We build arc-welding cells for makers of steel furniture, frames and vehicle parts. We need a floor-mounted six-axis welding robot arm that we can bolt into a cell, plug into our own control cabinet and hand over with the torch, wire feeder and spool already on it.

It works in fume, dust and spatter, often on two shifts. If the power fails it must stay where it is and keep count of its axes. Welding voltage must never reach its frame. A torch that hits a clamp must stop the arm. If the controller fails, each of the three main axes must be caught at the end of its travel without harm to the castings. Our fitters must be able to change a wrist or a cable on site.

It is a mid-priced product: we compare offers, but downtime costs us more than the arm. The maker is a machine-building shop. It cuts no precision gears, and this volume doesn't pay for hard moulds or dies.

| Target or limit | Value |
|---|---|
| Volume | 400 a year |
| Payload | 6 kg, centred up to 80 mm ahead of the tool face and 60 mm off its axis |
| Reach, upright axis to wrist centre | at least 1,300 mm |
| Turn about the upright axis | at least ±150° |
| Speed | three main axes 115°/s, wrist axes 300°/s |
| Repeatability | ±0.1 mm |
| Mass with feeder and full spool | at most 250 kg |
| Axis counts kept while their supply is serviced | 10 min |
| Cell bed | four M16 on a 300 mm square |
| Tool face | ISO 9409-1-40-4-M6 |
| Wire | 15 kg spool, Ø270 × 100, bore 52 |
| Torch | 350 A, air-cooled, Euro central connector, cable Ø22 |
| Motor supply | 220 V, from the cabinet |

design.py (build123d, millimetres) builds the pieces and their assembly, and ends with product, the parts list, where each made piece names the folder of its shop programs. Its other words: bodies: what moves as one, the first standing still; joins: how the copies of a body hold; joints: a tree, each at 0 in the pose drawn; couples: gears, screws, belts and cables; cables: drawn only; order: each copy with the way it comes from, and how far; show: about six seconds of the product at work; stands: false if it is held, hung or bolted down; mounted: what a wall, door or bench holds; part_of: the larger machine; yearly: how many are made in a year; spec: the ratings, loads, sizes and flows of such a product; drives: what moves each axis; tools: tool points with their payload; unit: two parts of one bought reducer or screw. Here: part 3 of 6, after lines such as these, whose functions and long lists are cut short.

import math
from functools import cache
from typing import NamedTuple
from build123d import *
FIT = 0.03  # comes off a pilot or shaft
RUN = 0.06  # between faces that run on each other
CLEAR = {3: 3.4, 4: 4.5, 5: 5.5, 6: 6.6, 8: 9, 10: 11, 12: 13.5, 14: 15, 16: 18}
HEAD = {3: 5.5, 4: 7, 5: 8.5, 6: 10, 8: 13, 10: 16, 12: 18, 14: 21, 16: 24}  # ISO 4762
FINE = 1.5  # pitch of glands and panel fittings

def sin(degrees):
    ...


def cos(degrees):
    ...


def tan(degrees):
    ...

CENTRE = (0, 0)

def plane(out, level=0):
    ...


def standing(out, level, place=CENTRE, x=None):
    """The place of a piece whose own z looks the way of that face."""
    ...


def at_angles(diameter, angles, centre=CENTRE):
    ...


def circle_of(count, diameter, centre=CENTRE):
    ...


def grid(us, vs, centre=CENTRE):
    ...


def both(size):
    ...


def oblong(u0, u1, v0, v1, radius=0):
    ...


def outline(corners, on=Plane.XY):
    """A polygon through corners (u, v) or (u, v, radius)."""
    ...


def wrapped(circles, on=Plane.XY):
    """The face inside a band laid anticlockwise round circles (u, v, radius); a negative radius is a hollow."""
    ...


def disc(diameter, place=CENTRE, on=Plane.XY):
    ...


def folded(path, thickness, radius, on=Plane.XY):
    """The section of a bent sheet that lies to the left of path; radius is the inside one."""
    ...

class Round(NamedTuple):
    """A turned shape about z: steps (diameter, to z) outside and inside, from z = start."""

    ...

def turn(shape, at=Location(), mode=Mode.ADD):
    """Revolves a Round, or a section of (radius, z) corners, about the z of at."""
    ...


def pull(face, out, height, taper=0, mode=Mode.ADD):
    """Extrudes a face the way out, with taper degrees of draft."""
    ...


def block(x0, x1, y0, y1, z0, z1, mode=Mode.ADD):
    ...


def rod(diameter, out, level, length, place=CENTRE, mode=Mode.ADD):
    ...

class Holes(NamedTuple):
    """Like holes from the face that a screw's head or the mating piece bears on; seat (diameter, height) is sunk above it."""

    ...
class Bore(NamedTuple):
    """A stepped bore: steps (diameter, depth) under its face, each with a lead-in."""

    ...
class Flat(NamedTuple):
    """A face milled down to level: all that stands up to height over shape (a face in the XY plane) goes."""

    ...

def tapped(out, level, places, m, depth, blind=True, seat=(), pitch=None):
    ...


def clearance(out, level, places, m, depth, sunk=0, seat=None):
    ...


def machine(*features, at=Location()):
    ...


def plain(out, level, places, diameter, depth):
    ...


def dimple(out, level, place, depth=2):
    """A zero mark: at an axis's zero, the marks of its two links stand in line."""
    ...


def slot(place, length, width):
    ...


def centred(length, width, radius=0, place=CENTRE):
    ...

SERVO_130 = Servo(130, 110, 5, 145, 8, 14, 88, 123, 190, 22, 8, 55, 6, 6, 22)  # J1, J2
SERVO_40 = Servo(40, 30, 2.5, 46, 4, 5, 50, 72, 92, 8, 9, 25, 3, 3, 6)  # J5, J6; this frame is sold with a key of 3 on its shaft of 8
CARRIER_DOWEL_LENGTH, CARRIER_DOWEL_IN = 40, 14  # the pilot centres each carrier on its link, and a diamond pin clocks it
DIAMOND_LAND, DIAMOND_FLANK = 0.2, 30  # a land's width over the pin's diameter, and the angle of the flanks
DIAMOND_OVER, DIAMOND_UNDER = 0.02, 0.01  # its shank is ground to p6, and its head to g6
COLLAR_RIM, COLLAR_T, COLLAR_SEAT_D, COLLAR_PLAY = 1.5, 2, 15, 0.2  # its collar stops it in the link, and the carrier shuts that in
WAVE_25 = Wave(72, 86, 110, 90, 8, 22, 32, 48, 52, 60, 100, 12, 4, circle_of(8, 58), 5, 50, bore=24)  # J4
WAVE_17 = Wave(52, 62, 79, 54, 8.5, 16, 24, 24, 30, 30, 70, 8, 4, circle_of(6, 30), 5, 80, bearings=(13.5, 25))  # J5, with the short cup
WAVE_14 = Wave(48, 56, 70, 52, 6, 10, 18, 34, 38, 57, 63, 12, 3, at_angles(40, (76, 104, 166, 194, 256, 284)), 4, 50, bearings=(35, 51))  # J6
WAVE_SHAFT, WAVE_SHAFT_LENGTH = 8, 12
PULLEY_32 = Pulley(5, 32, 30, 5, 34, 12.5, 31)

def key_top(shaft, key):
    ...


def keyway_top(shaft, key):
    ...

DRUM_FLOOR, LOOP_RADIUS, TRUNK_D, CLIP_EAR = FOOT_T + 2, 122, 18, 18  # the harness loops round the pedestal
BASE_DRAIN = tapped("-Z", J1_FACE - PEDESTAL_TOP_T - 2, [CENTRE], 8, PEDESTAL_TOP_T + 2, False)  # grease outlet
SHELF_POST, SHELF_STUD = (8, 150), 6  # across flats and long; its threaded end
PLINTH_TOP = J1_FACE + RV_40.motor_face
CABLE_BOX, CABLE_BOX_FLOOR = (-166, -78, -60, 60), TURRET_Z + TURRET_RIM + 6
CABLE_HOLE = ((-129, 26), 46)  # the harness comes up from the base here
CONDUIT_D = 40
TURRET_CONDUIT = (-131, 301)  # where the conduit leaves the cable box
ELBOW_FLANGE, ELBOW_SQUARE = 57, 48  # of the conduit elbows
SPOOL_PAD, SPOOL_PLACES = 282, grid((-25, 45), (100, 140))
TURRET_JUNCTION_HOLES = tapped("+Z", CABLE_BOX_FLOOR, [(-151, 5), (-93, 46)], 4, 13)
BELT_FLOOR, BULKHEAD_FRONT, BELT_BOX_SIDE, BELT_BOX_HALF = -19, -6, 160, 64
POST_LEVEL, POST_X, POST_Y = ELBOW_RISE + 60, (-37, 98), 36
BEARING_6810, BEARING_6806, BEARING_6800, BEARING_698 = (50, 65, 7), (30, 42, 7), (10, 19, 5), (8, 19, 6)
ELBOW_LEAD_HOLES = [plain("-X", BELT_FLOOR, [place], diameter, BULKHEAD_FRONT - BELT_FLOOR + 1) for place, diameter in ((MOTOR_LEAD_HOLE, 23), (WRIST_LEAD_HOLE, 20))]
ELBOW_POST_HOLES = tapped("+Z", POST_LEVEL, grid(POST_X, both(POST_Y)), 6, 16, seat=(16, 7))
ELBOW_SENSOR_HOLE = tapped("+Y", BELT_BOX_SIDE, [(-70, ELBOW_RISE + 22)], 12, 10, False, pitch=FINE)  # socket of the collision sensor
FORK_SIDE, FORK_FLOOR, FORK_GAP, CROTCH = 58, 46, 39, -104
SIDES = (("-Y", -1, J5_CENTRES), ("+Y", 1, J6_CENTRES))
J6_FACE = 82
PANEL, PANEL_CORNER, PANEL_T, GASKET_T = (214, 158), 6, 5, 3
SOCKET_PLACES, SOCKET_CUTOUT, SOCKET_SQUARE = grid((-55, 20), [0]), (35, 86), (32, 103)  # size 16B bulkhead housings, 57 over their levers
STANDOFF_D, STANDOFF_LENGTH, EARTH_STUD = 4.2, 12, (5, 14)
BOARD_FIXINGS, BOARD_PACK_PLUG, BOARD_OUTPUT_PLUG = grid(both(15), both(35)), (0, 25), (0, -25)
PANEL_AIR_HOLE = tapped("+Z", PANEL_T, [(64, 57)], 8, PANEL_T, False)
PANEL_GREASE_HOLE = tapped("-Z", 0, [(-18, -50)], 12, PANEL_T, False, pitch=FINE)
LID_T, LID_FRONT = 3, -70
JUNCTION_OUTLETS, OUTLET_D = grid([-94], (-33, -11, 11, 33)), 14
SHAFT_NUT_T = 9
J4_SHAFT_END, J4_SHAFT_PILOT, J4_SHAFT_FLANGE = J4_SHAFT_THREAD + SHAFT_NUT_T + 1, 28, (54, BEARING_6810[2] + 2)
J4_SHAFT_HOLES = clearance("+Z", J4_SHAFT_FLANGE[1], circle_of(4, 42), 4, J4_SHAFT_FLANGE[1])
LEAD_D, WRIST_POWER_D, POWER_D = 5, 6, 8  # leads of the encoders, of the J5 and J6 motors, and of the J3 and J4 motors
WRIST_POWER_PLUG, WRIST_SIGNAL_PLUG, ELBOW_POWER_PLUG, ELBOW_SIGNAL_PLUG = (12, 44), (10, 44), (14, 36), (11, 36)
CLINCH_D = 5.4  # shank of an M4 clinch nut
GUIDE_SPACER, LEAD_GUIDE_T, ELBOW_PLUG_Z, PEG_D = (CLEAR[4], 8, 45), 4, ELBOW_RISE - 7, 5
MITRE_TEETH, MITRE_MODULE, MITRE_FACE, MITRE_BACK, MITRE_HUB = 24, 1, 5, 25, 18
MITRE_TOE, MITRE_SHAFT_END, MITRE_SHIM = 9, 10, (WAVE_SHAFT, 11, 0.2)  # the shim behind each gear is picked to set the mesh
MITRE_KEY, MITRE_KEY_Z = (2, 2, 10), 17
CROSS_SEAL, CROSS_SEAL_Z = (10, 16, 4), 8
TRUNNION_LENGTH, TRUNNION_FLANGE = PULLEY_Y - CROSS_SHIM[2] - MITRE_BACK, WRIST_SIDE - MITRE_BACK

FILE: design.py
CAP_T = WAVE_17.rear - WAVE_17.front
BEARING_CAP = Round([(WAVE_17.nose - FIT, 0), (WAVE_17.flange, CAP_T), (52, CAP_T + 3)], [(BEARING_6806[1], CAP_T + 0.3), (38, CAP_T + 3)], -2)  # the outer ring floats: the J5 reducer locates the wrist
CAP_HOLES = clearance("+Z", CAP_T, WAVE_17.fixings.places, WAVE_17.m, CAP_T)


def make_bearing_cap():
    with BuildPart() as cap:
        turn(BEARING_CAP)
        machine(CAP_HOLES)
    return cap.part


CROSS_SHAFT_START, CROSS_SHAFT_END = MITRE_SHAFT_END, FORK_FLOOR + SERVO_40.reach
# Each end screw clamps one inner ring on a shoulder of the seal's journal, which is a running gap longer than the trunnion's land: no clamp passes through the balls.
CROSS_SHOULDERS = (MITRE_BACK + BEARING_698[2], MITRE_BACK + TRUNNION_LENGTH - BEARING_698[2])
CROSS_SHAFT = Round([(WAVE_SHAFT - 0.01, CROSS_SHOULDERS[0]), (CROSS_SEAL[0], CROSS_SHOULDERS[1]), (WAVE_SHAFT - 0.01, CROSS_SHAFT_END)], start=CROSS_SHAFT_START, chamfer=0.3)
CROSS_KEY, CROSS_KEY_Z = (SERVO_40.key, 3, 10), CROSS_SHAFT_END - 8
CROSS_KEYSEAT = Flat("+X", key_top(WAVE_SHAFT, CROSS_KEY[0]) - CROSS_KEY[1], Rot(0, 0, 90) * slot((CROSS_KEY_Z, 0), CROSS_KEY[2], CROSS_KEY[0]), CROSS_KEY[1])
CROSS_GEAR_KEYSEAT = Flat("+X", key_top(WAVE_SHAFT, MITRE_KEY[0]) - MITRE_KEY[1], Rot(0, 0, 90) * slot((MITRE_KEY_Z, 0), MITRE_KEY[2], MITRE_KEY[0]), MITRE_KEY[1])
CROSS_GEAR_HOLE = tapped("-Z", CROSS_SHAFT_START, [CENTRE], 4, 10)
CROSS_SHAFT_HOLE = tapped("+Z", CROSS_SHAFT_END, [CENTRE], SERVO_40.end_m, 9)


def make_cross_shaft():
    with BuildPart() as shaft:
        turn(CROSS_SHAFT)
        machine(CROSS_KEYSEAT, CROSS_GEAR_KEYSEAT, CROSS_SHAFT_HOLE, CROSS_GEAR_HOLE)
    return shaft.part


# ================================================================ tool flange, insulator and torch holder: z toward the torch
FLANGE_FACE = 96  # from the wrist centre
FLANGE_D, FLANGE_RECESS = 56, 5
FLANGE_T = FLANGE_FACE - J6_FACE
ISO_CIRCLE, ISO_PILOT, ISO_RECESS, ISO_PIN, ISO_PILOT_LENGTH, ISO_RECESS_DEPTH = 40, 50, 25, 6, 6.5, 6  # ISO 9409-1-40-4-M6
TOOL_FLANGE = Round([(FLANGE_D, FLANGE_T - ISO_PILOT_LENGTH), (ISO_PILOT - FIT, FLANGE_T)], start=-FLANGE_RECESS)
# The web between the two recesses closes the bore of the J6 reducer and keeps its grease in
FLANGE_TOOL_BORE = Bore("+Z", FLANGE_T, CENTRE, [(ISO_RECESS, ISO_RECESS_DEPTH)])
FLANGE_REDUCER_BORE = Bore("-Z", -FLANGE_RECESS, CENTRE, [(WAVE_14.output, FLANGE_RECESS)])
FLANGE_GRIP = 8
FLANGE_HOLES = clearance("+Z", FLANGE_GRIP, WAVE_14.output_places, WAVE_14.output_m, FLANGE_GRIP, sunk=FLANGE_T - FLANGE_GRIP)
FLANGE_TOOL_HOLES = tapped("+Z", FLANGE_T, circle_of(4, ISO_CIRCLE), 6, FLANGE_T, False)
FLANGE_PIN_HOLE = plain("+Z", FLANGE_T, [(ISO_CIRCLE / 2, 0)], ISO_PIN, FLANGE_T)
FLANGE_MARK = dimple("-Y", -FLANGE_D / 2, (0, -1.5), 1)  # J6


def make_tool_flange():
    with BuildPart() as flange:
        turn(TOOL_FLANGE)
        machine(FLANGE_TOOL_BORE, FLANGE_REDUCER_BORE, FLANGE_HOLES, FLANGE_TOOL_HOLES, FLANGE_PIN_HOLE, FLANGE_MARK)
    return flange.part


INSULATOR_T, INSULATOR_GRIP, SENSOR_PILOT = 26, 16, 20
INSULATOR = Round([(ISO_RECESS - RUN, 0), (54, 14), (64, INSULATOR_T)], [(SENSOR_PILOT, INSULATOR_T)], -5)
INSULATOR_HOLES = clearance("+Z", INSULATOR_GRIP, FLANGE_TOOL_HOLES.places, 6, INSULATOR_GRIP, sunk=INSULATOR_T - INSULATOR_GRIP, seat=13)
INSULATOR_SENSOR_HOLES = tapped("+Z", INSULATOR_T, at_angles(48, (0, 90, 180, 270)), 4, 11.5)
INSULATOR_PIN_HOLE = Holes("-Z", 0, FLANGE_PIN_HOLE.places, ISO_PIN + 0.1, 9, blind=True)


def make_insulator():
    with BuildPart() as insulator:
        turn(INSULATOR)
        machine(INSULATOR_HOLES, INSULATOR_SENSOR_HOLES, INSULATOR_PIN_HOLE)
    return insulator.part


SENSOR_D, SENSOR_LENGTH, STEM_D, STEM_FREE = 63, 65, 14, 9
STEM_FLATS, STEM_SOCKET = 12, 11  # two flats on the sensor's stem clock the holder
HOLDER_REACH, HOLDER_TOP, HOLDER_T, HOLDER_STEP = 124, 24, 25, -46  # the torch's axis is the origin
HOLDER_WIDTH, HOLDER_ARM = 44, 30  # across the head and the arm
TORCH_LEAN, TORCH_SEAT, HEAD_HALF, HEAD_BACK, CLAMP_GAP, HOLDER_CAP_T = 20, 20, 16, 42, 0.7, 15
TORCH_TURN = Rot(0, TORCH_LEAN, 0)
HEAD_FACE = TORCH_SEAT / 2 - CLAMP_GAP


def on_torch(across, along, radius=0):
    return (across * cos(TORCH_LEAN) + along * sin(TORCH_LEAN), along * cos(TORCH_LEAN) - across * sin(TORCH_LEAN), radius)


HOLDER = [(-HOLDER_REACH - 20, HOLDER_TOP, 2), (-HOLDER_REACH - 20, HOLDER_TOP - HOLDER_T, 2),
          ((HOLDER_T - HOLDER_TOP - HEAD_HALF / cos(TORCH_LEAN)) * cos(TORCH_LEAN) / sin(TORCH_LEAN), HOLDER_TOP - HOLDER_T, 8),
          on_torch(HEAD_FACE, -HEAD_HALF), on_torch(HEAD_FACE, HEAD_HALF), on_torch(-HEAD_BACK, HEAD_HALF, 3), (-50, HOLDER_TOP, 8)]
HOLDER_SOCKET = Flat("+Z", HOLDER_TOP - STEM_SOCKET, centred(STEM_D, STEM_FLATS, 3, (-HOLDER_REACH, 0)), STEM_SOCKET)
HOLDER_STEM_HOLE = clearance("+Z", HOLDER_TOP - STEM_SOCKET, [(-HOLDER_REACH, 0)], 8, HOLDER_T - STEM_SOCKET)
HOLDER_SIDES = [Flat(out, sign * HOLDER_ARM / 2, outline(oblong(-HOLDER_REACH - 30, HOLDER_STEP, HOLDER_TOP - HOLDER_T - 10, HOLDER_TOP + 12)), (HOLDER_WIDTH - HOLDER_ARM) / 2)
                for out, sign, _ in SIDES]
HOLDER_CLIP_HOLE = tapped("-Y", -HOLDER_ARM / 2, [(18 - HOLDER_REACH, HOLDER_TOP - HOLDER_T / 2)], 6, 12)
HOLDER_CAP_HOLES = tapped("+X", HEAD_FACE, grid(both(15.5), both(8)), 5, 12)
TORCH_PIN, TORCH_PIN_IN = (4, 12), 3  # it clocks the torch and sets its height
HOLDER_PIN_HOLE = Holes("+X", 1 - TORCH_SEAT / 2, [CENTRE], TORCH_PIN[0], TORCH_PIN[1] - TORCH_PIN_IN + 1, blind=True)
HOLDER_CAP_GRIP = 9
CAP_SCREW_HOLES = clearance("+Z", HOLDER_CAP_GRIP, HOLDER_CAP_HOLES.places, 5, HOLDER_CAP_GRIP, sunk=HOLDER_CAP_T - HOLDER_CAP_GRIP)
HOLDER_CAP = (HOLDER_WIDTH, 2 * HEAD_HALF)


def make_torch_holder():
    with BuildPart() as holder:
        pull(outline(HOLDER, plane("+Y", -HOLDER_WIDTH / 2)), "+Y", HOLDER_WIDTH)
        add(TORCH_TURN * Solid.extrude(plane("+Z", -20) * slot((TORCH_SEAT / 2, 0), 2 * TORCH_SEAT, TORCH_SEAT), (0, 0, 40)), mode=Mode.SUBTRACT)
        machine(*HOLDER_SIDES, HOLDER_SOCKET, HOLDER_STEM_HOLE, HOLDER_CLIP_HOLE)
        machine(HOLDER_CAP_HOLES, HOLDER_PIN_HOLE, at=TORCH_TURN)
    return holder.part


def make_holder_cap():
    with BuildPart() as cap:
        pull(centred(*HOLDER_CAP, 2), "+Z", HOLDER_CAP_T)
        machine(CAP_SCREW_HOLES)
    return cap.part


# ================================================================ feeder bracket and case: the deck's underside is z = 0, J3 is under x = 0
POST_D, POST_HEIGHT = 14, 22
DECK_Z = POST_LEVEL + POST_HEIGHT
DECK_FRONT, DECK_KNEE, DECK_TAIL, DECK_DROP, DECK_T = 214, -259, 76, 20, 4
DECK_NEAR, DECK_FAR, RAIL_T, RAIL_HEIGHT = -77, 163, 3, 25
BAR_X, BAR, BAR_SCREW_Z = (-44, 190), (30, 22), 17
CASE_BACK, CASE_FRONT, CASE_NEAR, CASE_FAR, CASE_HEIGHT = -80, 216, DECK_NEAR + 9, 150, 167  # air all round insulates it from the rails
CASE_Z = DECK_T + BAR[1]
CASE_FIXINGS = (-50, 110)  # along each bar
FEEDER_POST = Round([(POST_D, POST_HEIGHT)], [(CLEAR[6], POST_HEIGHT)])


def make_feeder_post():
    with BuildPart() as post:
        turn(FEEDER_POST)
    return post.part


def on_tail(along, up=0):
    return (DECK_KNEE - along * cos(DECK_DROP) - up * sin(DECK_DROP), up * cos(DECK_DROP) - along * sin(DECK_DROP))


def make_feeder_deck():
    with BuildPart() as deck:
        pull(folded([on_tail(DECK_TAIL), (DECK_KNEE, 0), (DECK_FRONT, 0)], DECK_T, DECK_T, plane("+Y", DECK_NEAR)), "+Y", DECK_FAR - DECK_NEAR)
        machine(clearance("+Z", DECK_T, ELBOW_POST_HOLES.places, 6, DECK_T))
        for place in grid((-110, -75, 15, 135, 165), (-45, 130)):
            pull(slot(place, 26, 12), "+Z", DECK_T, mode=Mode.SUBTRACT)
        machine(plain("+Z", DECK_T, grid([-38], (0, 70)), 7, DECK_T), at=Pos(DECK_KNEE, 0, 0) * Rot(0, -DECK_DROP, 0))
    return deck.part


def make_feeder_rail():
    knee = (DECK_KNEE - RAIL_HEIGHT * sin(DECK_DROP / 2) / cos(DECK_DROP / 2), RAIL_HEIGHT, 6)
    end = DECK_TAIL - 10
    with BuildPart() as rail:
        pull(outline([(*on_tail(end), 2), (DECK_KNEE, 0, DECK_T), (DECK_FRONT, 0, 2), (DECK_FRONT, RAIL_HEIGHT, 2), knee, (*on_tail(end, RAIL_HEIGHT), 2)]), "+Z", RAIL_T)
        machine(clearance("+Z", RAIL_T, grid((-142, -94, *BAR_X), [BAR_SCREW_Z]), 6, RAIL_T), plain("+Z", RAIL_T, grid((93, 141), [BAR_SCREW_Z]), 5, RAIL_T))
    return rail.part


BAR_END_HOLES = [tapped(out, y, [(0, BAR_SCREW_Z - DECK_T)], 6, 17) for out, y in (("-Y", DECK_NEAR), ("+Y", DECK_FAR))]
BAR_CASE_HOLES = tapped("+Z", BAR[1], grid([0], CASE_FIXINGS), 6, BAR[1], False)
BAR_RELIEF = plain("+Z", BAR[1], grid([POST_X[0] - BAR_X[0]], both(POST_Y)), 12, BAR[1])  # round the posts' screws


def make_insulating_bar():
    with BuildPart() as bar:
        block(-BAR[0] / 2, BAR[0] / 2, DECK_NEAR, DECK_FAR, 0, BAR[1])
        machine(*BAR_END_HOLES, BAR_CASE_HOLES, BAR_RELIEF)
    return bar.part


HOOD_T, HOOD_BEND, CHASSIS_T, CHASSIS_BEND, CHASSIS_LIP = 1.5, 8, 2, 2, 20
HOOD_PLACES = grid((CASE_BACK + 10.5, CASE_FRONT - 10.5), (17, 138))
LOUVRE, LOUVRE_X, LOUVRE_Z, LOUVRE_PITCH, LOUVRE_ROWS = (38, 10, 4), (-28, 22), 31, 14.6, 6
DOORWAY, DOOR_LAP = (20, 180, 20, 145), 8  # in the far wall, over the feed rolls
DOOR = (DOORWAY[1] - DOORWAY[0] + 2 * DOOR_LAP, DOORWAY[3] - DOORWAY[2] + 2 * DOOR_LAP)
WIRE = (90, 60)  # the wire's line through the case
REAR_FITTINGS = {"inlet": WIRE, "valve": (45, 34), "stud": (112, 26), "control": (0, 110)}
FITTING_M, EURO_M = 16, 30
LATCH_INSET = 15  # from the doorway's edge
DOOR_LATCH_HOLE = plain("+Z", HOOD_T, [(DOOR[0] - DOOR_LAP - LATCH_INSET, 0)], FITTING_M + 0.5, HOOD_T)
DRIVE_X, DRIVE_FIXINGS = 95, grid(both(55), (15, 55))
CHASSIS_LIP_HOLES = [plain(out, y, HOOD_PLACES, CLINCH_D, CHASSIS_T) for out, y in (("-Y", CASE_NEAR + HOOD_T), ("+Y", CASE_FAR - HOOD_T))]
CHASSIS_DRIVE_HOLES = plain("+Z", CHASSIS_T, [(DRIVE_X + u, v) for u, v in DRIVE_FIXINGS], CLINCH_D, CHASSIS_T)


def make_feeder_chassis():
    near, far, top, inset = CASE_NEAR + HOOD_T, CASE_FAR - HOOD_T, CASE_HEIGHT - HOOD_T - 1.5, CHASSIS_T + CHASSIS_BEND
    with BuildPart() as chassis:
        pull(folded([(CASE_BACK, top), (CASE_BACK, 0), (CASE_FRONT, 0), (CASE_FRONT, top)], CHASSIS_T, CHASSIS_BEND, plane("+Y", near + inset)), "+Y", far - near - 2 * inset)
        for wall, lip, a, b in ((CASE_BACK, CASE_BACK + CHASSIS_LIP, far, near), (CASE_FRONT, CASE_FRONT - CHASSIS_LIP, near, far)):
            pull(folded([(lip, a), (wall, a), (wall, b), (lip, b)], CHASSIS_T, CHASSIS_BEND, plane("+Z", 2 * inset)), "+Z", top - 2 * inset - HOOD_BEND)
        machine(clearance("+Z", CHASSIS_T, grid(BAR_X, CASE_FIXINGS), 6, CHASSIS_T), CHASSIS_DRIVE_HOLES, *CHASSIS_LIP_HOLES)
        machine(plain("-X", CASE_BACK, list(REAR_FITTINGS.values()), FITTING_M + 0.5, CHASSIS_T), plain("+X", CASE_FRONT, [WIRE], EURO_M + 0.5, CHASSIS_T))
    return chassis.part


def louvre_places():
    return [(x, LOUVRE_Z + k * LOUVRE_PITCH) for x in LOUVRE_X for k in range(LOUVRE_ROWS)]


def make_feeder_hood():
    length, width, rise = LOUVRE
    with BuildPart(mode=Mode.PRIVATE) as form:
        pull(outline([(-width / 2, 0), (width / 2, 0), (-width / 2, rise)], plane("+X", -length / 2)), "+X", length)
        pull(outline([(-length / 2, 0), (length / 2, 0), (length / 2 - rise, rise), (rise - length / 2, rise)], plane("+Y", -width)), "+Y", 2 * width, mode=Mode.INTERSECT)
    with BuildPart() as hood:
        pull(folded([(CASE_FAR, 0), (CASE_FAR, CASE_HEIGHT), (CASE_NEAR, CASE_HEIGHT), (CASE_NEAR, 0)], HOOD_T, HOOD_BEND, plane("+X", CASE_BACK)), "+X", CASE_FRONT - CASE_BACK)
        add([standing("-Y", CASE_NEAR, place) * form.part for place in louvre_places()])
        add([standing("-Y", CASE_NEAR + HOOD_T, place) * form.part for place in louvre_places()], mode=Mode.SUBTRACT)
        machine(clearance("-Y", CASE_NEAR, HOOD_PLACES, 4, HOOD_T), clearance("+Y", CASE_FAR, HOOD_PLACES, 4, HOOD_T))
        pull(outline(oblong(*DOORWAY), plane("-Y", CASE_FAR)), "-Y", HOOD_T, mode=Mode.SUBTRACT)
    return hood.part


def make_feeder_door():
    """Its inner face is z = 0, and its hinged edge is x = 0."""
    with BuildPart() as door:
        pull(centred(*DOOR, 4, (DOOR[0] / 2, 0)), "+Z", HOOD_T)
        machine(DOOR_LATCH_HOLE)
    return door.part


# ================================================================ spool bracket, in the turret's coordinates
SPOOL_AXIS, SPOOL_D, SPOOL_WIDTH, SPOOL_BORE, SPOOL_CORE = (20, 471), 270, 100, 52, 150
BRACKET_T, BRACKET_BEND, BRACKET_X, BRACKET_START, BRACKET_BACK = 8, 10, (-40, 60), 84, 278
BRACKET_KNEE = SPOOL_PAD + 40
BRACKET_ARM = [(BRACKET_X[1], BRACKET_KNEE), (BRACKET_X[1], 491, 30), (-86, 582, 6), (-171, 582, 3), (-183, 560, 4), (-215, 533, 2), (-204, 520, 2), (-185, 535, 4),
               (BRACKET_X[0], 448, 10), (BRACKET_X[0], BRACKET_KNEE)]
SPINDLE_PLACES = at_angles(48, (90, 210, 330))
GUIDE_PLACE, GUIDE_TURN, GUIDE, GUIDE_SPAN, GUIDE_RISE = (-188, 544), 41, (34, 14, 50), 21, 32
GUIDE_HOLES = tapped("-Z", 0, grid(both(GUIDE_SPAN / 2), [0]), 5, 14)
GUIDE_WIRE_HOLE = tapped("-Y", -GUIDE[1] / 2, [(0, GUIDE_RISE)], FITTING_M, GUIDE[1], False, pitch=FINE)  # for the wire conduit's coupling


def make_spool_bracket():
    front = BRACKET_BACK - BRACKET_T
    with BuildPart() as bracket:
        pull(folded([(BRACKET_START, SPOOL_PAD), (BRACKET_BACK, SPOOL_PAD), (BRACKET_BACK, BRACKET_KNEE)], BRACKET_T, BRACKET_BEND, plane("+X", BRACKET_X[0])), "+X",
             BRACKET_X[1] - BRACKET_X[0])
        pull(outline(BRACKET_ARM, plane("+Y", front)), "+Y", BRACKET_T)
        machine(clearance("+Z", SPOOL_PAD + BRACKET_T, SPOOL_PLACES, 8, BRACKET_T),
                clearance("-Y", front, [(SPOOL_AXIS[0] + u, SPOOL_AXIS[1] + v) for u, v in SPINDLE_PLACES], 8, BRACKET_T))
        machine(plain("-Y", front, at_angles(GUIDE_SPAN, (GUIDE_TURN, GUIDE_TURN + 180), GUIDE_PLACE), 6, BRACKET_T), plain("-Y", front, [(-167, 567)], 9, BRACKET_T))
    return bracket.part


def make_wire_guide():
    """It insulates the wire, which is at welding voltage, from the turret."""
    with BuildPart() as guide:
        pull(centred(*GUIDE[:2]), "+Z", GUIDE[2])
        machine(GUIDE_HOLES, GUIDE_WIRE_HOLE)
    return guide.part


SPOOL_GUARD_D, SPOOL_GUARD_DEPTH, SPOOL_GUARD_DRAFT, SPOOL_GUARD_CORNER = 326, 45, 4, 12
SPOOL_GUARD_T, SPOOL_GUARD_WALL = 2.8, 2.5  # the floor, and the side that forming draws thinner
# The guard's knob clamps a steel bush, by hand and dry; only a rubber washer, squeezed by a quarter, presses on the polycarbonate.
GUARD_CUSHION = (12, 24, 2)
GUARD_BUSH = (8.4, GUARD_CUSHION[0], round(SPOOL_GUARD_T + 0.75 * GUARD_CUSHION[2], 1))
SPOOL_GUARD_HOLE = plain("+Z", SPOOL_GUARD_T, [CENTRE], GUARD_BUSH[1] + 0.5, SPOOL_GUARD_T)


def guard_section(floor=0, wall=0):
    """The inside of the spool guard, or its outside with the two thicknesses added; the inner floor is z = 0."""
    rim = SPOOL_GUARD_D / 2 - SPOOL_GUARD_WALL + wall
    return [(0, floor), (rim - (SPOOL_GUARD_DEPTH + floor) * sin(SPOOL_GUARD_DRAFT), floor, SPOOL_GUARD_CORNER + wall), (rim, -SPOOL_GUARD_DEPTH)]


def make_spool_guard():
    with BuildPart() as guard:
        turn(guard_section() + guard_section(SPOOL_GUARD_T, SPOOL_GUARD_WALL)[::-1])
        machine(SPOOL_GUARD_HOLE)
    return guard.part


# ================================================================ bought pieces
def revolved(shape):
    with BuildPart() as piece:
        turn(shape)
    return piece.part


def ring(bore, outside, width, start=0):
    return revolved(Round([(outside, start + width)], [(bore, start + width)], start, 0.2))


def hexagon(flats, z=0):
    return outline(at_angles(flats / cos(30), range(0, 360, 60)), plane("+Z", z))


HEX_KEY = {"ISO4762": {3: 2.5, 4: 3, 5: 4, 6: 5, 8: 6, 10: 8, 12: 10, 14: 12, 16: 14}, "ISO7380": {3: 2, 4: 2.5, 5: 3, 6: 4, 8: 5}, "ISO4026": {8: 4, 10: 5}}


@cache
def make_screw(standard, m, length):
    """ISO 4762 cap screw, ISO 7380 button screw or ISO 4026 set screw."""
    key = HEX_KEY[standard][m]
    tip = min(0.12 * m, 0.6)
    shank = [(0, -length), (m / 2 - tip, -length), (m / 2, tip - length), (m / 2, 0)]
    button = {3: 5.7, 4: 7.6, 5: 9.5, 6: 10.5, 8: 14}.get(m, 0) / 2
    head = {"ISO4762": [(HEAD[m] / 2, 0), (HEAD[m] / 2, 0.9 * m), (0.45 * HEAD[m], m), (0, m)],
            "ISO7380": [(button, 0), (button, 0.08 * m), (0.9 * button, 0.22 * m), (0.62 * key, 0.55 * m), (0, 0.55 * m)],
            "ISO4026": [(0, 0)]}[standard]
    with BuildPart() as screw:
        turn(shank + head)
        pull(hexagon(key, head[-1][1]), "-Z", (0.35 if standard == "ISO7380" else 0.55) * m, mode=Mode.SUBTRACT)
    return screw.part


def make_o_ring(bore, cord):
    with BuildPart() as seal:
        Torus((bore + cord) / 2, cord / 2)
    return seal.part


def make_lip_seal(bore, outside, width, start=0):
    r, big, top = bore / 2, outside / 2, start + width
    wall = min(1.5, (big - r) / 3)
    return revolved([(r, start), (big, start), (big, top), (big - wall, top), (big - wall, start + wall), (r + wall, start + wall), (r + wall, top - wall), (r, top - wall)])


def make_bearing_ring(size, outer):
    bore, outside, width = size
    split = bore + {BEARING_6810: 6, BEARING_6806: 4.5, BEARING_6800: 3.2, BEARING_698: 3.5}[size]
    return ring(split + RUN, outside, width) if outer else ring(bore, split, width)


def make_key(width, height, length):
    with BuildPart() as key:
        pull(slot(CENTRE, length, width), "+Z", height)
    return key.part


def make_belt(small, large, centres):
    """Drawn as its back, on the tips of both pulleys; the motor's is toward +x."""
    back, width = {3: (1.2, 9), 5: (1.7, 15)}[small.pitch]
    with BuildPart() as belt:
        pull(wrapped([(0, 0, large.outside / 2 + back), (centres, 0, small.outside / 2 + back)]), "+Z", width)
        pull(wrapped([(0, 0, large.outside / 2), (centres, 0, small.outside / 2)]), "+Z", width, mode=Mode.SUBTRACT)
    return belt.part


def fitted_key(shaft, key, z0, z1):
    pull(plane("+X") * Rot(0, 0, 90) * slot(((z0 + z1) / 2, 0), z1 - z0, key - FIT), "+X", key_top(shaft, key))


# ---------------------------------------------------------------- servomotors
def motor_ring(size):
    """Bore and cord of the O-ring in a main motor's flange."""
    return (size.pilot + 4, 2.5) if size == SERVO_130 else (size.pilot + 2, 2)


@cache
def make_stator(size):
    half, corner, wide = size.frame / 2, size.circle / 2 * cos(45), 0.22 * size.frame
    relief = HEAD[size.m] / 2 + 1.5
    with BuildPart() as stator:
        pull(centred(size.frame, size.frame, 0.06 * size.frame), "+Z", size.body)
        for u, v in grid(both(corner + half), both(corner + half)):
            pull(plane("+Z", size.flange) * centred(2 * (half + relief), 2 * (half + relief), relief, (u, v)), "+Z", size.body, mode=Mode.SUBTRACT)
        rod(size.pilot - FIT, "-Z", 0, size.spigot)
        if size.frame >= 80:
            ribs = Solid.make_box(4, 0.025 * size.frame, size.body - size.flange - 10, Plane((half - 2, -0.0125 * size.frame, size.flange + 2)))
            add([Rot(0, 0, a) * Pos(0, k * 0.07 * size.frame, 0) * ribs for a in (90, 180, 270) for k in range(-4, 5)], mode=Mode.SUBTRACT)
            bore, cord = motor_ring(size)
            turn(oblong(bore / 2 - 0.3, bore / 2 + cord + 0.3, 0, 0.8 * cord), mode=Mode.SUBTRACT)
        pull(plane("+X", half - 1) * centred(wide + 4, wide + 4, 2, (0, size.power.Z)), "+X", size.socket + 1)
        turn(Round([(size.shaft + 3 + RUN, size.flange), (0.5 * size.frame, size.body - 6), (size.shaft + RUN, size.body)], start=-size.spigot, chamfer=0), mode=Mode.SUBTRACT)
        machine(size.fixings)
    return stator.part


@cache
def make_rotor(size):
    steps = [(size.shaft - 0.02, -size.shoulder), (size.shaft + 3, size.flange + 0.1), (0.5 * size.frame - 1, size.body - 6.1), (size.shaft, size.body + 4),
             (0.55 * size.frame, size.body + 8),
             (size.shaft / 2, size.brake + 6)]  # shaft, magnets, brake disc, encoder stub
    with BuildPart() as rotor:
        turn(Round(steps, start=-size.reach, chamfer=0.3))
        fitted_key(size.shaft, size.key, 2 - size.reach, -size.shoulder - 3)
        machine(size.shaft_end)
    return rotor.part


@cache
def make_brake(size):
    diameter = 0.8 * size.frame
    with BuildPart() as brake:
        turn(Round([(diameter, size.brake)], [(0.55 * size.frame + 2, size.body + 8.3), (size.shaft / 2 + 1, size.brake)], size.body))
        if size.frame >= 80:
            machine(plain("+Z", size.brake - 3, circle_of(36, diameter), 0.03 * size.frame, size.brake - size.body - 5))
    return brake.part


@cache
def make_encoder(size):
    diameter, wide = 0.66 * size.frame, 0.2 * size.frame
    with BuildPart() as encoder:
        turn([(size.shaft / 4 + 0.5, size.brake), (diameter / 2, size.brake), (diameter / 2, size.length, 0.03 * size.frame), (0, size.length), (0, size.brake + 7),
              (size.shaft / 4 + 0.5, size.brake + 7)])
        if size == SERVO_130:
            turn(Round([(13, 7)], [(6, 7)]), standing("-X", 5 - diameter / 2, (0, size.length - 22)))
            machine(plain("-X", -diameter / 2, [(0, size.brake + 10)], 6, 3))
        pull(plane("+X", diameter / 2 - 5) * centred(wide + 2, wide + 2, 2, (0, size.signal.Z)), "+X", size.signal.X - diameter / 2 + 5)
    return encoder.part

# ---------------------------------------------------------------- cycloidal reducers
CASE_NOSE, MAIN_BEARING, CASE_CORD, FACE_CORD = 6, 10, 3, 2


FACE_RING_Z = 0.4 * FACE_CORD


def case_ring(size):
    return (round(size.pilot - 1.8 * CASE_CORD, 1), CASE_CORD)


def case_ring_z(size):
    return (size.seat + size.end) / 2


def face_ring(size):
    """Bore of the O-ring round the carrier's bore; the screws and the dowel stand outside it, in the dry."""
    return size.pinion + 20


def bearing_levels(size):
    return (CASE_NOSE + 9, size.end - MAIN_BEARING - 1)


@cache
def make_reducer_case(size):
    first, second = bearing_levels(size)
    inside = [(size.carrier + 16, CASE_NOSE + 8), (size.carrier + 10, first + MAIN_BEARING), (size.carrier + 4, second), (size.carrier + 10, size.end)]
    with BuildPart() as case:
        turn(Round([(size.pilot, size.front), (size.flange, size.seat), (size.pilot - FIT, size.end)], inside, CASE_NOSE))
        turn(oblong(size.pilot / 2 - 0.8 * CASE_CORD, size.pilot / 2, case_ring_z(size) - 2, case_ring_z(size) + 2), mode=Mode.SUBTRACT)
        machine(size.fixings)
    return case.part


@cache
def make_reducer_carrier(size):
    first, second = bearing_levels(size)
    waist, gear = size.carrier - 10, (size.carrier - 22 - size.pinion) / 2
    outside = [(size.carrier - FIT, first), (waist, first + MAIN_BEARING + 1), (size.carrier + 2, second - 1), (waist, second + MAIN_BEARING), (size.carrier - 2, size.end + 1)]
    with BuildPart() as carrier:
        turn(Round(outside, [(size.pinion + 12, size.end + 1)]))
        for place in circle_of(size.cranks, size.pinion + gear + 1):  # spur gears on the crankshafts
            rod(14, "+Z", size.end, size.length - size.end, place)
            rod(gear, "+Z", size.length - 10, 8, place)
        turn(oblong(face_ring(size) / 2 - 0.3, face_ring(size) / 2 + FACE_CORD + 0.3, 0, 0.8 * FACE_CORD), mode=Mode.SUBTRACT)
        machine(size.output, size.dowel_hole)
    return carrier.part


def make_main_bearing(size):
    return ring(size.carrier - 10 + RUN, size.carrier + 10, MAIN_BEARING)


@cache
def make_input_gear(size):
    motor = size.motor
    floor, top = size.motor_face - motor.reach, size.motor_face - motor.shoulder - 1
    with BuildPart() as gear:
        turn(Round([(size.pinion, size.length + 0.5 * (floor - size.length)), (motor.shaft + 13, top)], [(CLEAR[motor.end_m], floor), (motor.shaft, top)], size.gear_screw.level,
                   0.3))
        block(0, keyway_top(motor.shaft, motor.key), -motor.key / 2, motor.key / 2, floor + 1, top, Mode.SUBTRACT)
    return gear.part


# ---------------------------------------------------------------- strain-wave reducers
WAVE_SEAL = (2.5, 3)  # section of their lip seals


def cup_radius(size):
    return size.back / 2 - 6


def make_wave_case(size):
    race, (_, seat, width) = size.nose_z + 5, BEARING_6800
    outside = [(size.nose - FIT, size.front), (size.flange, size.rear), (size.back - FIT, size.end)]
    inside = [(size.output + 2 * WAVE_SEAL[0], size.nose_z + WAVE_SEAL[1]), (size.output + RUN, race), (size.output + 4, race + 4), (size.output + RUN, race + 5.5),
              (2 * cup_radius(size) + 0.4, size.cup + (1 if size.bore else 0.5))]
    if size == WAVE_14:  # a snout holds both bearings, close behind the mitre gear
        first, second = size.bearings
        outside, inside = outside + [(seat + 7, second + width)], inside + [(seat, first + width), (seat - 3, second), (seat, second + width)]
    else:
        inside += [(size.bore + 13 if size.bore else seat, size.end)]
    with BuildPart() as case:
        turn(Round(outside, inside, size.nose_z, 0.3))
        machine(size.fixings)
    return case.part


def make_flexspline(size):
    race, cup = size.nose_z + 5, 2 * cup_radius(size)
    outside = [(size.output - FIT, race + RUN), (size.output + 4 - RUN, race + 4 - RUN), (size.output - FIT, race + 5), (cup, size.cup)]
    hub = [(BEARING_6800[1] - 3, size.bearings[0]), (BEARING_6800[1], race + 5)] if size == WAVE_17 else [(size.bore or 10, race + 5)]  # J5's holds the inner input bearing
    with BuildPart() as output:
        turn(Round(outside, hub + [(cup - 1.4, size.cup)], chamfer=0.2))
        machine(size.output_holes)
    return output.part


J4_INPUT_HOLES = tapped("+Z", WAVE_25.shoulder, J4_SHAFT_HOLES.places, 4, WAVE_25.shoulder - WAVE_25.end - 0.5, False)
J5_INPUT_HOLE = tapped("+Z", WAVE_17.shoulder + WAVE_SHAFT_LENGTH, [CENTRE], SERVO_40.end_m, 9)
J6_INPUT_HOLE = CROSS_GEAR_HOLE._replace(out="+Z", level=J6_FACE - MITRE_SHAFT_END)


def make_wave_generator(size):
    cam, cam_z, (journal, _, width) = (2 * cup_radius(size) - 1.6, size.cup + 0.4), size.cup - 5, BEARING_6800
    with BuildPart() as generator:
        if size == WAVE_25:
            turn(Round([cam, (size.bore + 12, size.end + 0.5), (J4_SHAFT_FLANGE[0], size.shoulder)], [(size.bore, size.shoulder - 4), (J4_SHAFT_PILOT, size.shoulder)], cam_z, 0.3))
            machine(J4_INPUT_HOLES)
        if size == WAVE_17:
            first, second = size.bearings
            turn(Round([(journal, first + width), (journal + 3, cam_z), cam, (journal + 3, second), (journal, size.shoulder), (WAVE_SHAFT - 0.02, J5_INPUT_HOLE.level)],
                       start=first, chamfer=0.2))
            fitted_key(WAVE_SHAFT, SERVO_40.key, size.shoulder + 2, J5_INPUT_HOLE.level - 1)
            machine(J5_INPUT_HOLE)
        if size == WAVE_14:
            turn(Round([cam, (journal + 3, size.bearings[0]), (journal, size.shoulder), (WAVE_SHAFT - 0.02, J6_INPUT_HOLE.level)], start=cam_z, chamfer=0.2))
            machine(CROSS_GEAR_KEYSEAT, at=Pos(0, 0, J6_FACE) * Rot(180, 0, 0))
            machine(J6_INPUT_HOLE)
    return generator.part


def make_wave_seal(size):
    return make_lip_seal(size.output, size.output + 2 * WAVE_SEAL[0], WAVE_SEAL[1], size.nose_z)


@cache
def make_mitre_gear():
    """The cones' apex is the origin."""
    m, pitch_r = MITRE_MODULE, MITRE_MODULE * MITRE_TEETH / 2
    cone = pitch_r / cos(45)
    toe, base = 1 - MITRE_FACE / cone, cone * cos(20)

    def flank(rise):
        angle = math.acos(min(1, base / (cone + rise)))
        half = (math.pi * m / 4 - 0.04) / cone + math.tan(math.radians(20)) - math.radians(20) - math.tan(angle) + angle
        return (cone + rise) * math.sin(half), (cone + rise) * math.cos(half) - cone

    side = [flank(rise * m) for rise in (-1.5, -0.9, -0.4, 0, 0.5, 1)]
    heel = [Vector(pitch_r + h * cos(45), t, pitch_r - h * sin(45)) for t, h in side + [(-t, h) for t, h in side[::-1]]]
    tooth = Solid.make_loft([Wire.make_polygon([p * k for p in heel]) for k in (toe, 1)], ruled=True)
    root, back = (pitch_r - 1.25 * m * cos(45), pitch_r + 1.25 * m * sin(45)), MITRE_BACK - MITRE_SHIM[2]
    with BuildPart() as gear:
        turn([(WAVE_SHAFT / 2, MITRE_TOE), (6.5, MITRE_TOE), (root[0] * (toe - 0.01), root[1] * (toe - 0.01)), (root[0] * 1.01, root[1] * 1.01),
              (MITRE_HUB / 2, 2 * pitch_r - MITRE_HUB / 2 + 0.3), (MITRE_HUB / 2, MITRE_BACK - 1), (5.7, MITRE_BACK - 1), (5.7, back), (WAVE_SHAFT / 2, back)])
        add([Rot(0, 0, (k + 0.25) * 360 / MITRE_TEETH) * tooth for k in range(MITRE_TEETH)])
        block(0, keyway_top(WAVE_SHAFT, MITRE_KEY[0]), *both(MITRE_KEY[0] / 2), 0, back, Mode.SUBTRACT)
    return gear.part


# ---------------------------------------------------------------- fittings
def make_shaft_nut():
    with BuildPart() as nut:
        turn(Round([(45, SHAFT_NUT_T)], [(PULLEY_32.bore, SHAFT_NUT_T)]))
        for a in (0, 90, 180, 270):
            pull(Rot(0, 0, a) * centred(4, 5, place=(22.5, 0)), "+Z", SHAFT_NUT_T, mode=Mode.SUBTRACT)
    return nut.part


def make_standoff():
    with BuildPart() as standoff:
        turn(Round([(STANDOFF_D, STANDOFF_LENGTH)], [(3, STANDOFF_LENGTH)], chamfer=0))
    return standoff.part


def make_earth_stud():
    d, length = EARTH_STUD
    return revolved([(0, 0), (d / 2, 0), (d / 2, length - 0.6), (d / 2 - 0.6, length), (0, length)])


def make_clinch_nut():
    return revolved(Round([(CLINCH_D, 0), (7.9, 2)], [(4, 2)], -0.9, 0))


NUT_T, DOWEL, DOWEL_OUT = 4, (ISO_PIN, 20), 8


def make_dowel(diameter, length):
    return revolved(Round([(diameter, length)], chamfer=diameter / 10))


def make_diamond_pin(diameter):
    """Pressed in with its x toward the pilot's axis: the head's two lands, toward y, bear only round that axis."""
    land, head, root = DIAMOND_LAND * diameter, diameter - DIAMOND_UNDER, CARRIER_DOWEL_LENGTH - CARRIER_DOWEL_IN
    tip = (math.sqrt(head**2 - land**2) + land / tan(DIAMOND_FLANK)) / 2
    with BuildPart() as pin:
        turn(Round([(diameter + DIAMOND_OVER, root - COLLAR_T), (diameter + 2 * COLLAR_RIM, root), (head, CARRIER_DOWEL_LENGTH)]))
        for side in both(1):
            relief = [(0, -tip), (side * tip * tan(DIAMOND_FLANK), 0), (0, tip), (side * diameter, tip), (side * diameter, -tip)]
            pull(outline(relief, plane("+Z", root)), "+Z", CARRIER_DOWEL_IN, mode=Mode.SUBTRACT)
    return pin.part


def make_nut(m, flats, height=NUT_T):
    with BuildPart() as nut:
        pull(hexagon(flats), "+Z", height)
        rod(m, "+Z", 0, height, mode=Mode.SUBTRACT)
    return nut.part


SERVICE_PLUG = Round([(FITTING_M, 0), (30, 6)], start=-10)
AIR_INLET, AIR_SPOUT, AIR_SPOUT_Z = Round([(8, 0), (16, 6), (13, 17)], start=-9), Round([(10, 13), (8, 14), (10, 16)], [(4, 16)], chamfer=0.3), 11.5
AIR_UNION = Round([(PANEL_AIR_HOLE.d, 0), (13, 5), (10, 15)], [(4, 15)], -14)
WIRE_COUPLING = Round([(FITTING_M, 0), (22, 5), (14, 14)], [(3, 14)], -9)
POWER_STUD = Round([(10, -9), (FITTING_M, 0), (26, 14), (10, 20)], start=-20)
CONTROL_SOCKET = Round([(FITTING_M, 0), (28, 3), (24, 12)], [(8, 2), (19, 12)], -12)
GAS_VALVE = Round([(8, -52), (28, -CHASSIS_T), (FITTING_M, 12), (11, 37)], [(4, 37)], -64)
EURO_SOCKET = Round([(12, -14), (EURO_M, 0), (44, 4), (EURO_M, 18)], [(3, 18)], -44)
TORCH_PLUG = Round([(44, 19), (30, 23), (42, 76), (36, 113)], [(EURO_M, 14), (22, 113)], chamfer=1)
TORCH_PLUG_COLLAR = Round([(34, 127), (29, 140)], [(22, 140)], 113, 1)
ELBOW_T, ELBOW_RISE_OUT, ELBOW_BEND, ELBOW_COLLAR = 4, 46, 30, 6
CONDUIT_SWIVEL = Round([(CONDUIT_D + 4, ELBOW_T + 8)], [(CONDUIT_D - 6, 2), (CONDUIT_D, ELBOW_T + 8)], chamfer=0.3)
MOTOR_GROMMET, WRIST_GROMMET = (Round([(holes.d, 0), (holes.d + 2, 2)], [(bore, 2)], BELT_FLOOR - BULKHEAD_FRONT, 0.3) for holes, bore in zip(ELBOW_LEAD_HOLES, (18.2, 14.2)))
SENSOR_SOCKET = Round([(ELBOW_SENSOR_HOLE.d, 0), (17, 4), (15, 34)], start=-10)  # with its plug in
CELL, CELL_FLOOR = (14.5, 50.5), -36  # size AA
CAPACITOR = (14, 9)  # keeps the counts while the cell is changed
BATTERY_HOLDER = [(0, CELL_FLOOR - 4), (10, CELL_FLOOR - 4), (10, 0), (12.5, 0), (12.5, 3), (10, 3), (10, 11), (7.5, 11), (7.5, CELL_FLOOR), (0, CELL_FLOOR)]
BATTERY_CAP = [(10, 3), (12.5, 3), (12.5, 18, 1.5), (0, 18), (0, CELL_FLOOR + CELL[1]), (10, CELL_FLOOR + CELL[1])]
TRUNK_PLACES = grid([0], both(10), CABLE_HOLE[0])
GREASE_OUTLET = Round([(PANEL_GREASE_HOLE.d, 0), (16, 5), (12, 20)], [(4, 20)], -10)
GREASE_OUTLET_HOLE = tapped("-Z", GREASE_OUTLET.start, [CENTRE], 8, 10, False)
GREASE_DROP, GREASE_SPOUT = 22, 18
GAS_NIPPLE_Z, GAS_NIPPLE = -36, Round([(9, 14)], start=4)


def make_air_inlet():
    """The arm's air tube ends in its stem; its spout stays shut until a tool's tube is pushed in."""
    with BuildPart() as fitting:
        turn(AIR_INLET)
        turn(AIR_SPOUT, standing("+X", 0, (0, AIR_SPOUT_Z)))
        rod(4, "+X", 0, 10, (0, AIR_SPOUT_Z), Mode.SUBTRACT)
        rod(4, "+Z", AIR_INLET.start, AIR_SPOUT_Z + 2.5 - AIR_INLET.start, mode=Mode.SUBTRACT)
    return fitting.part


def make_grease_elbow():
    with BuildPart() as elbow:
        turn(Round([(BASE_DRAIN.d, 0), (13, GREASE_DROP + 7)], [(4, GREASE_DROP + 7)], -10))
        rod(4, "+Z", GREASE_DROP + 3, 4)
        rod(12, "-X", -3, GREASE_SPOUT - 3, (0, GREASE_DROP))
        rod(4, "-X", 0, GREASE_SPOUT, (0, GREASE_DROP), Mode.SUBTRACT)
    return elbow.part


def make_grease_outlet():
    with BuildPart() as outlet:
        turn(GREASE_OUTLET)
        machine(GREASE_OUTLET_HOLE)
    return outlet.part


def make_torch_plug():
    """A fluted coupling nut, and a six-sided shell with its screw."""
    (nut_d, nut), (_, neck) = TORCH_PLUG.outside[:2]
    with BuildPart() as plug:
        turn(TORCH_PLUG)
        machine(plain("+Z", nut, circle_of(12, nut_d + 3), 6, nut))
        for (diameter, end), start in zip(TORCH_PLUG.outside[2:], (neck, TORCH_PLUG.outside[2][1])):
            pull(disc(diameter + 2, on=plane("+Z", start)) - hexagon(round(diameter * cos(30) + 1), start), "+Z", end - start, mode=Mode.SUBTRACT)
        machine(plain("-X", -nut_d / 2, [(0, 50)], 6, 7), at=Rot(0, 0, 30))
    return plug.part


def make_euro_socket():
    with BuildPart() as socket:
        turn(EURO_SOCKET)
        turn(GAS_NIPPLE, standing("-X", 0, (0, GAS_NIPPLE_Z)))
        rod(3, "-X", 0, 14, (0, GAS_NIPPLE_Z), Mode.SUBTRACT)
    return socket.part


def gland_length(m):
    return {12: 22, 16: 25}[m]


def make_gland(m):
    nut, length = {12: 8.3, 16: 10.6}[m], gland_length(m)
    with BuildPart() as gland:
        pull(hexagon(m + 3), "+Z", 3.5)
        turn([(0, -8), (m / 2, -8), (m / 2, 5.5), (nut, 5.5), (nut, length, 4), (0, length)])
        rod({12: 6.5, 16: 10}[m], "+Z", -8, length + 8, mode=Mode.SUBTRACT)
    return gland.part


def make_inline_plug(diameter, length):
    """Plug and socket, mated."""
    return revolved(Round([(diameter, length / 2 - 1), (diameter - 2, length / 2), (diameter, length)]))


PLUG_CLIP_RISE = ELBOW_POWER_PLUG[0] / 2 + 1.5
PEG_BARB, PEG_HEAD, PEG_SLIT = 0.4, 3, 2.6


def make_plug_clip(diameter):
    """Its slit peg snaps in behind the lead guide; the plug lies along x."""
    with BuildPart() as clip:
        pull(outline(oblong(*both(diameter / 2 + 1.5), 0, PLUG_CLIP_RISE + 0.2 * diameter, 1), plane("+X", -7)), "+X", 14)
        rod(diameter, "+X", -7, 14, (0, PLUG_CLIP_RISE), Mode.SUBTRACT)
        shank, back = PEG_D / 2 - RUN / 2, -LEAD_GUIDE_T - RUN
        turn([(0, 0), (shank, 0), (shank, back), (PEG_D / 2 + PEG_BARB, back), (shank - PEG_BARB, back - PEG_HEAD), (0, back - PEG_HEAD)])
        block(*both(PEG_SLIT / 2), *both(PEG_D), back - PEG_HEAD, 0, Mode.SUBTRACT)
    return clip.part


def make_conduit_swivel():
    """Straight flanged fitting in which the conduit's end can turn."""
    with BuildPart() as swivel:
        pull(centred(ELBOW_FLANGE, ELBOW_FLANGE, 5), "+Z", ELBOW_T)
        rod(CONDUIT_D + 2, "+Z", 0, ELBOW_T, mode=Mode.SUBTRACT)
        turn(CONDUIT_SWIVEL)
        machine(clearance("+Z", ELBOW_T, grid(both(ELBOW_SQUARE / 2), both(ELBOW_SQUARE / 2)), 4, ELBOW_T))
    return swivel.part


def make_conduit_elbow():
    """Flanged elbow; the conduit leaves along +x."""
    neck = ELBOW_RISE_OUT - ELBOW_BEND
    with BuildPart() as elbow:
        pull(centred(ELBOW_FLANGE, ELBOW_FLANGE, 5), "+Z", ELBOW_T)
        for diameter, mode in ((CONDUIT_D, Mode.ADD), (CONDUIT_D - 6, Mode.SUBTRACT)):
            rod(diameter, "+Z", 0, neck, mode=mode)
            add(Solid.revolve(disc(diameter, on=plane("+Z", neck)), 90, Axis((ELBOW_BEND, 0, neck), (0, 1, 0))), mode=mode)
        turn(Round([(CONDUIT_D + 4, ELBOW_COLLAR)], [(CONDUIT_D - 6, 1), (CONDUIT_D, ELBOW_COLLAR)], chamfer=0.3), standing("+X", ELBOW_BEND, (0, ELBOW_RISE_OUT)))
        machine(clearance("+Z", ELBOW_T, grid(both(ELBOW_SQUARE / 2), both(ELBOW_SQUARE / 2)), 4, ELBOW_T))
    return elbow.part


# The straight service socket is screwed in by itself; the angled plug is then pushed on, and its coupling nut holds it.
SERVICE_M, SERVICE_HEX, SERVICE_END, SERVICE_KNEE = 22, 8, 18, 52
SERVICE_NUT = Round([(30, 16), (26, 20), (31, 32)], [(SERVICE_M, 32)], SERVICE_HEX + 1)


def make_service_socket():
    with BuildPart() as socket:
        turn(Round([(FITTING_M, 0), (SERVICE_M, SERVICE_END)], start=-10, chamfer=0))
        pull(hexagon(SERVICE_M + 1), "+Z", SERVICE_HEX)
    return socket.part


def make_angled_plug():
    with BuildPart() as plug:
        turn(Round([(SERVICE_M - RUN, SERVICE_KNEE + 4)], start=SERVICE_END))
        turn(Round([(21, 12), (27, 30)], [(8, 14), (14, 30)]), standing("+X", 6, (0, SERVICE_KNEE)))
        with Locations((0, 0, SERVICE_KNEE)):
            Sphere(12.5)
    return plug.part


SOCKET_BACK = PANEL_T - 16


def make_panel_socket():
    with BuildPart() as socket:
        pull(centred(43, SOCKET_SQUARE[1] + 10, 4), "+Z", 4)
        pull(centred(43, SOCKET_CUTOUT[1] + 7, 4), "+Z", 29)
        for side in both(1):  # the two levers, closed
            pull(plane("+Z", 12) * centred(8, 60, 2, (side * 24.5, 0)), "+Z", 17)
        pull(centred(SOCKET_CUTOUT[0] - 1, SOCKET_CUTOUT[1] - 8, 2), "-Z", PANEL_T - SOCKET_BACK)
        pull(plane("+Z", 14) * centred(SOCKET_CUTOUT[0], SOCKET_CUTOUT[1] - 2, 2), "+Z", 15, mode=Mode.SUBTRACT)
        machine(Holes("+Z", 14, grid((-9, -3, 3, 9), range(-27, 28, 6)), 2.5, 8), clearance("+Z", 4, grid(both(SOCKET_SQUARE[0] / 2), both(SOCKET_SQUARE[1] / 2)), 4, 4))
    return socket.part


STANDOFF_HOLES = tapped("+Z", STANDOFF_LENGTH - PANEL_T, BOARD_FIXINGS, 3, STANDOFF_LENGTH, False)


LUG_T, LUG_WIRE = 1, (18, 0, 2.6)


def make_earth_lug():
    with BuildPart() as lug:
        pull(wrapped([(0, 0, 5), (14, 0, 2.5)]), "+Z", LUG_T)
        rod(5, "+X", 8, LUG_WIRE[0] - 8, LUG_WIRE[1:])
        machine(plain("+Z", LUG_T, [CENTRE], 5.3, LUG_T))
    return lug.part


CLIP_T, CLIP_SPACER = 2, (CLEAR[5], 14, 55)  # the turret's clips hang on these spacers
SHELF_POST_HOLE = tapped("+Z", SHELF_POST[1], [CENTRE], 5, 10)


def make_harness_clip(diameter=TRUNK_D, ear=CLIP_EAR, m=5):
    """Its screw is at the origin; the cable runs along x."""
    loop = (-ear, diameter / 2 + CLIP_T)
    with BuildPart() as clip:
        block(-6, 6, -ear, m + 1, 0, CLIP_T)
        rod(diameter + 2 * CLIP_T - 0.4, "+X", -6, 12, loop)
        rod(diameter, "+X", -6, 12, loop, Mode.SUBTRACT)
        machine(clearance("+Z", CLIP_T, [CENTRE], m, CLIP_T))
    return clip.part


def make_shelf_post():
    with BuildPart() as post:
        pull(hexagon(SHELF_POST[0]), "+Z", SHELF_POST[1])
        rod(SHELF_POST_HOLE.d, "-Z", 0, SHELF_STUD)
        machine(SHELF_POST_HOLE)
    return post.part


JUNCTION, JUNCTION_HEIGHT = [(-157, 0, 3), (-104, 0, 2), (-104, -42, 4), (-84, -42, 4), (-84, 52, 4), (-157, 52, 16)], 49
JUNCTION_PLUG, JUNCTION_PITCH, JUNCTION_SPIGOT = 16, 15, 12
SIGNAL_D, AIR_D = 4, 4  # the lead of spare signals, and the air tube
ARM_LEADS = [*zip([LEAD_D, POWER_D, LEAD_D, WRIST_POWER_D, POWER_D, WRIST_POWER_D, LEAD_D, SIGNAL_D, LEAD_D], grid((-1, 0, 1), (-1, 0, 1))), (AIR_D, (1.55, -0.5))]  # as they lie in the conduit
JUNCTION_PLUG_D = {POWER_D: 14, WRIST_POWER_D: 12, LEAD_D: 10, SIGNAL_D: 6}


def make_junction_block():
    """The potted head of both trunks. It stands on the cable box's floor: the arm's nine plugs and its air coupling face the conduit, and those of J1 and J2 look out of the lid."""
    with BuildPart() as junction:
        pull(outline(JUNCTION), "+Z", JUNCTION_HEIGHT)
        rod(CABLE_HOLE[1] - 1, "-Z", 0, JUNCTION_SPIGOT, CABLE_HOLE[0])
        for place in JUNCTION_OUTLETS:
            rod(OUTLET_D, "+Z", JUNCTION_HEIGHT, PLINTH_TOP + LID_T + 1 - CABLE_BOX_FLOOR - JUNCTION_HEIGHT, place)
        for d, (u, v) in ARM_LEADS:
            rod(JUNCTION_PLUG_D[d], "-Y", 0, JUNCTION_PLUG, (TURRET_CONDUIT[0] + u * JUNCTION_PITCH, TURRET_CONDUIT[1] - CABLE_BOX_FLOOR + v * JUNCTION_PITCH))
        machine(clearance("+Z", JUNCTION_HEIGHT, TURRET_JUNCTION_HOLES.places, 4, JUNCTION_HEIGHT))
    return junction.part


# ---------------------------------------------------------------- hinge and latch of the feeder's door, in the door's coordinates
HINGE_AXIS, HINGE_LENGTH, HINGE_LEAF, KNUCKLE_D, HINGE_PIN = (-4, 2 * HOOD_T), 120, 20, 6, 3
LATCH_BACK, LATCH_SHAFT, LATCH_SQUARE, CAM_T = -9, 8, 5.5, 2
LATCH_HOUSING = Round([(FITTING_M, 0), (22, 3)], [(LATCH_SHAFT + RUN, 3)], LATCH_BACK)
LATCH_CAM_HOLE = tapped("-Z", LATCH_BACK - CAM_T + 0.2, [CENTRE], 4, 8)


def make_fixed_leaf():
    with BuildPart() as leaf:
        block(HINGE_AXIS[0] - HINGE_LEAF, HINGE_AXIS[0], *both(HINGE_LENGTH / 2), 0, HOOD_T)
        rod(KNUCKLE_D, "+Y", -HINGE_LENGTH / 2, HINGE_LENGTH, HINGE_AXIS)
        rod(KNUCKLE_D + 1, "+Y", -HINGE_LENGTH / 4 - 0.1, HINGE_LENGTH / 2 + 0.2, HINGE_AXIS, Mode.SUBTRACT)
        rod(HINGE_PIN, "+Y", -HINGE_LENGTH / 2, HINGE_LENGTH, HINGE_AXIS)
    return leaf.part
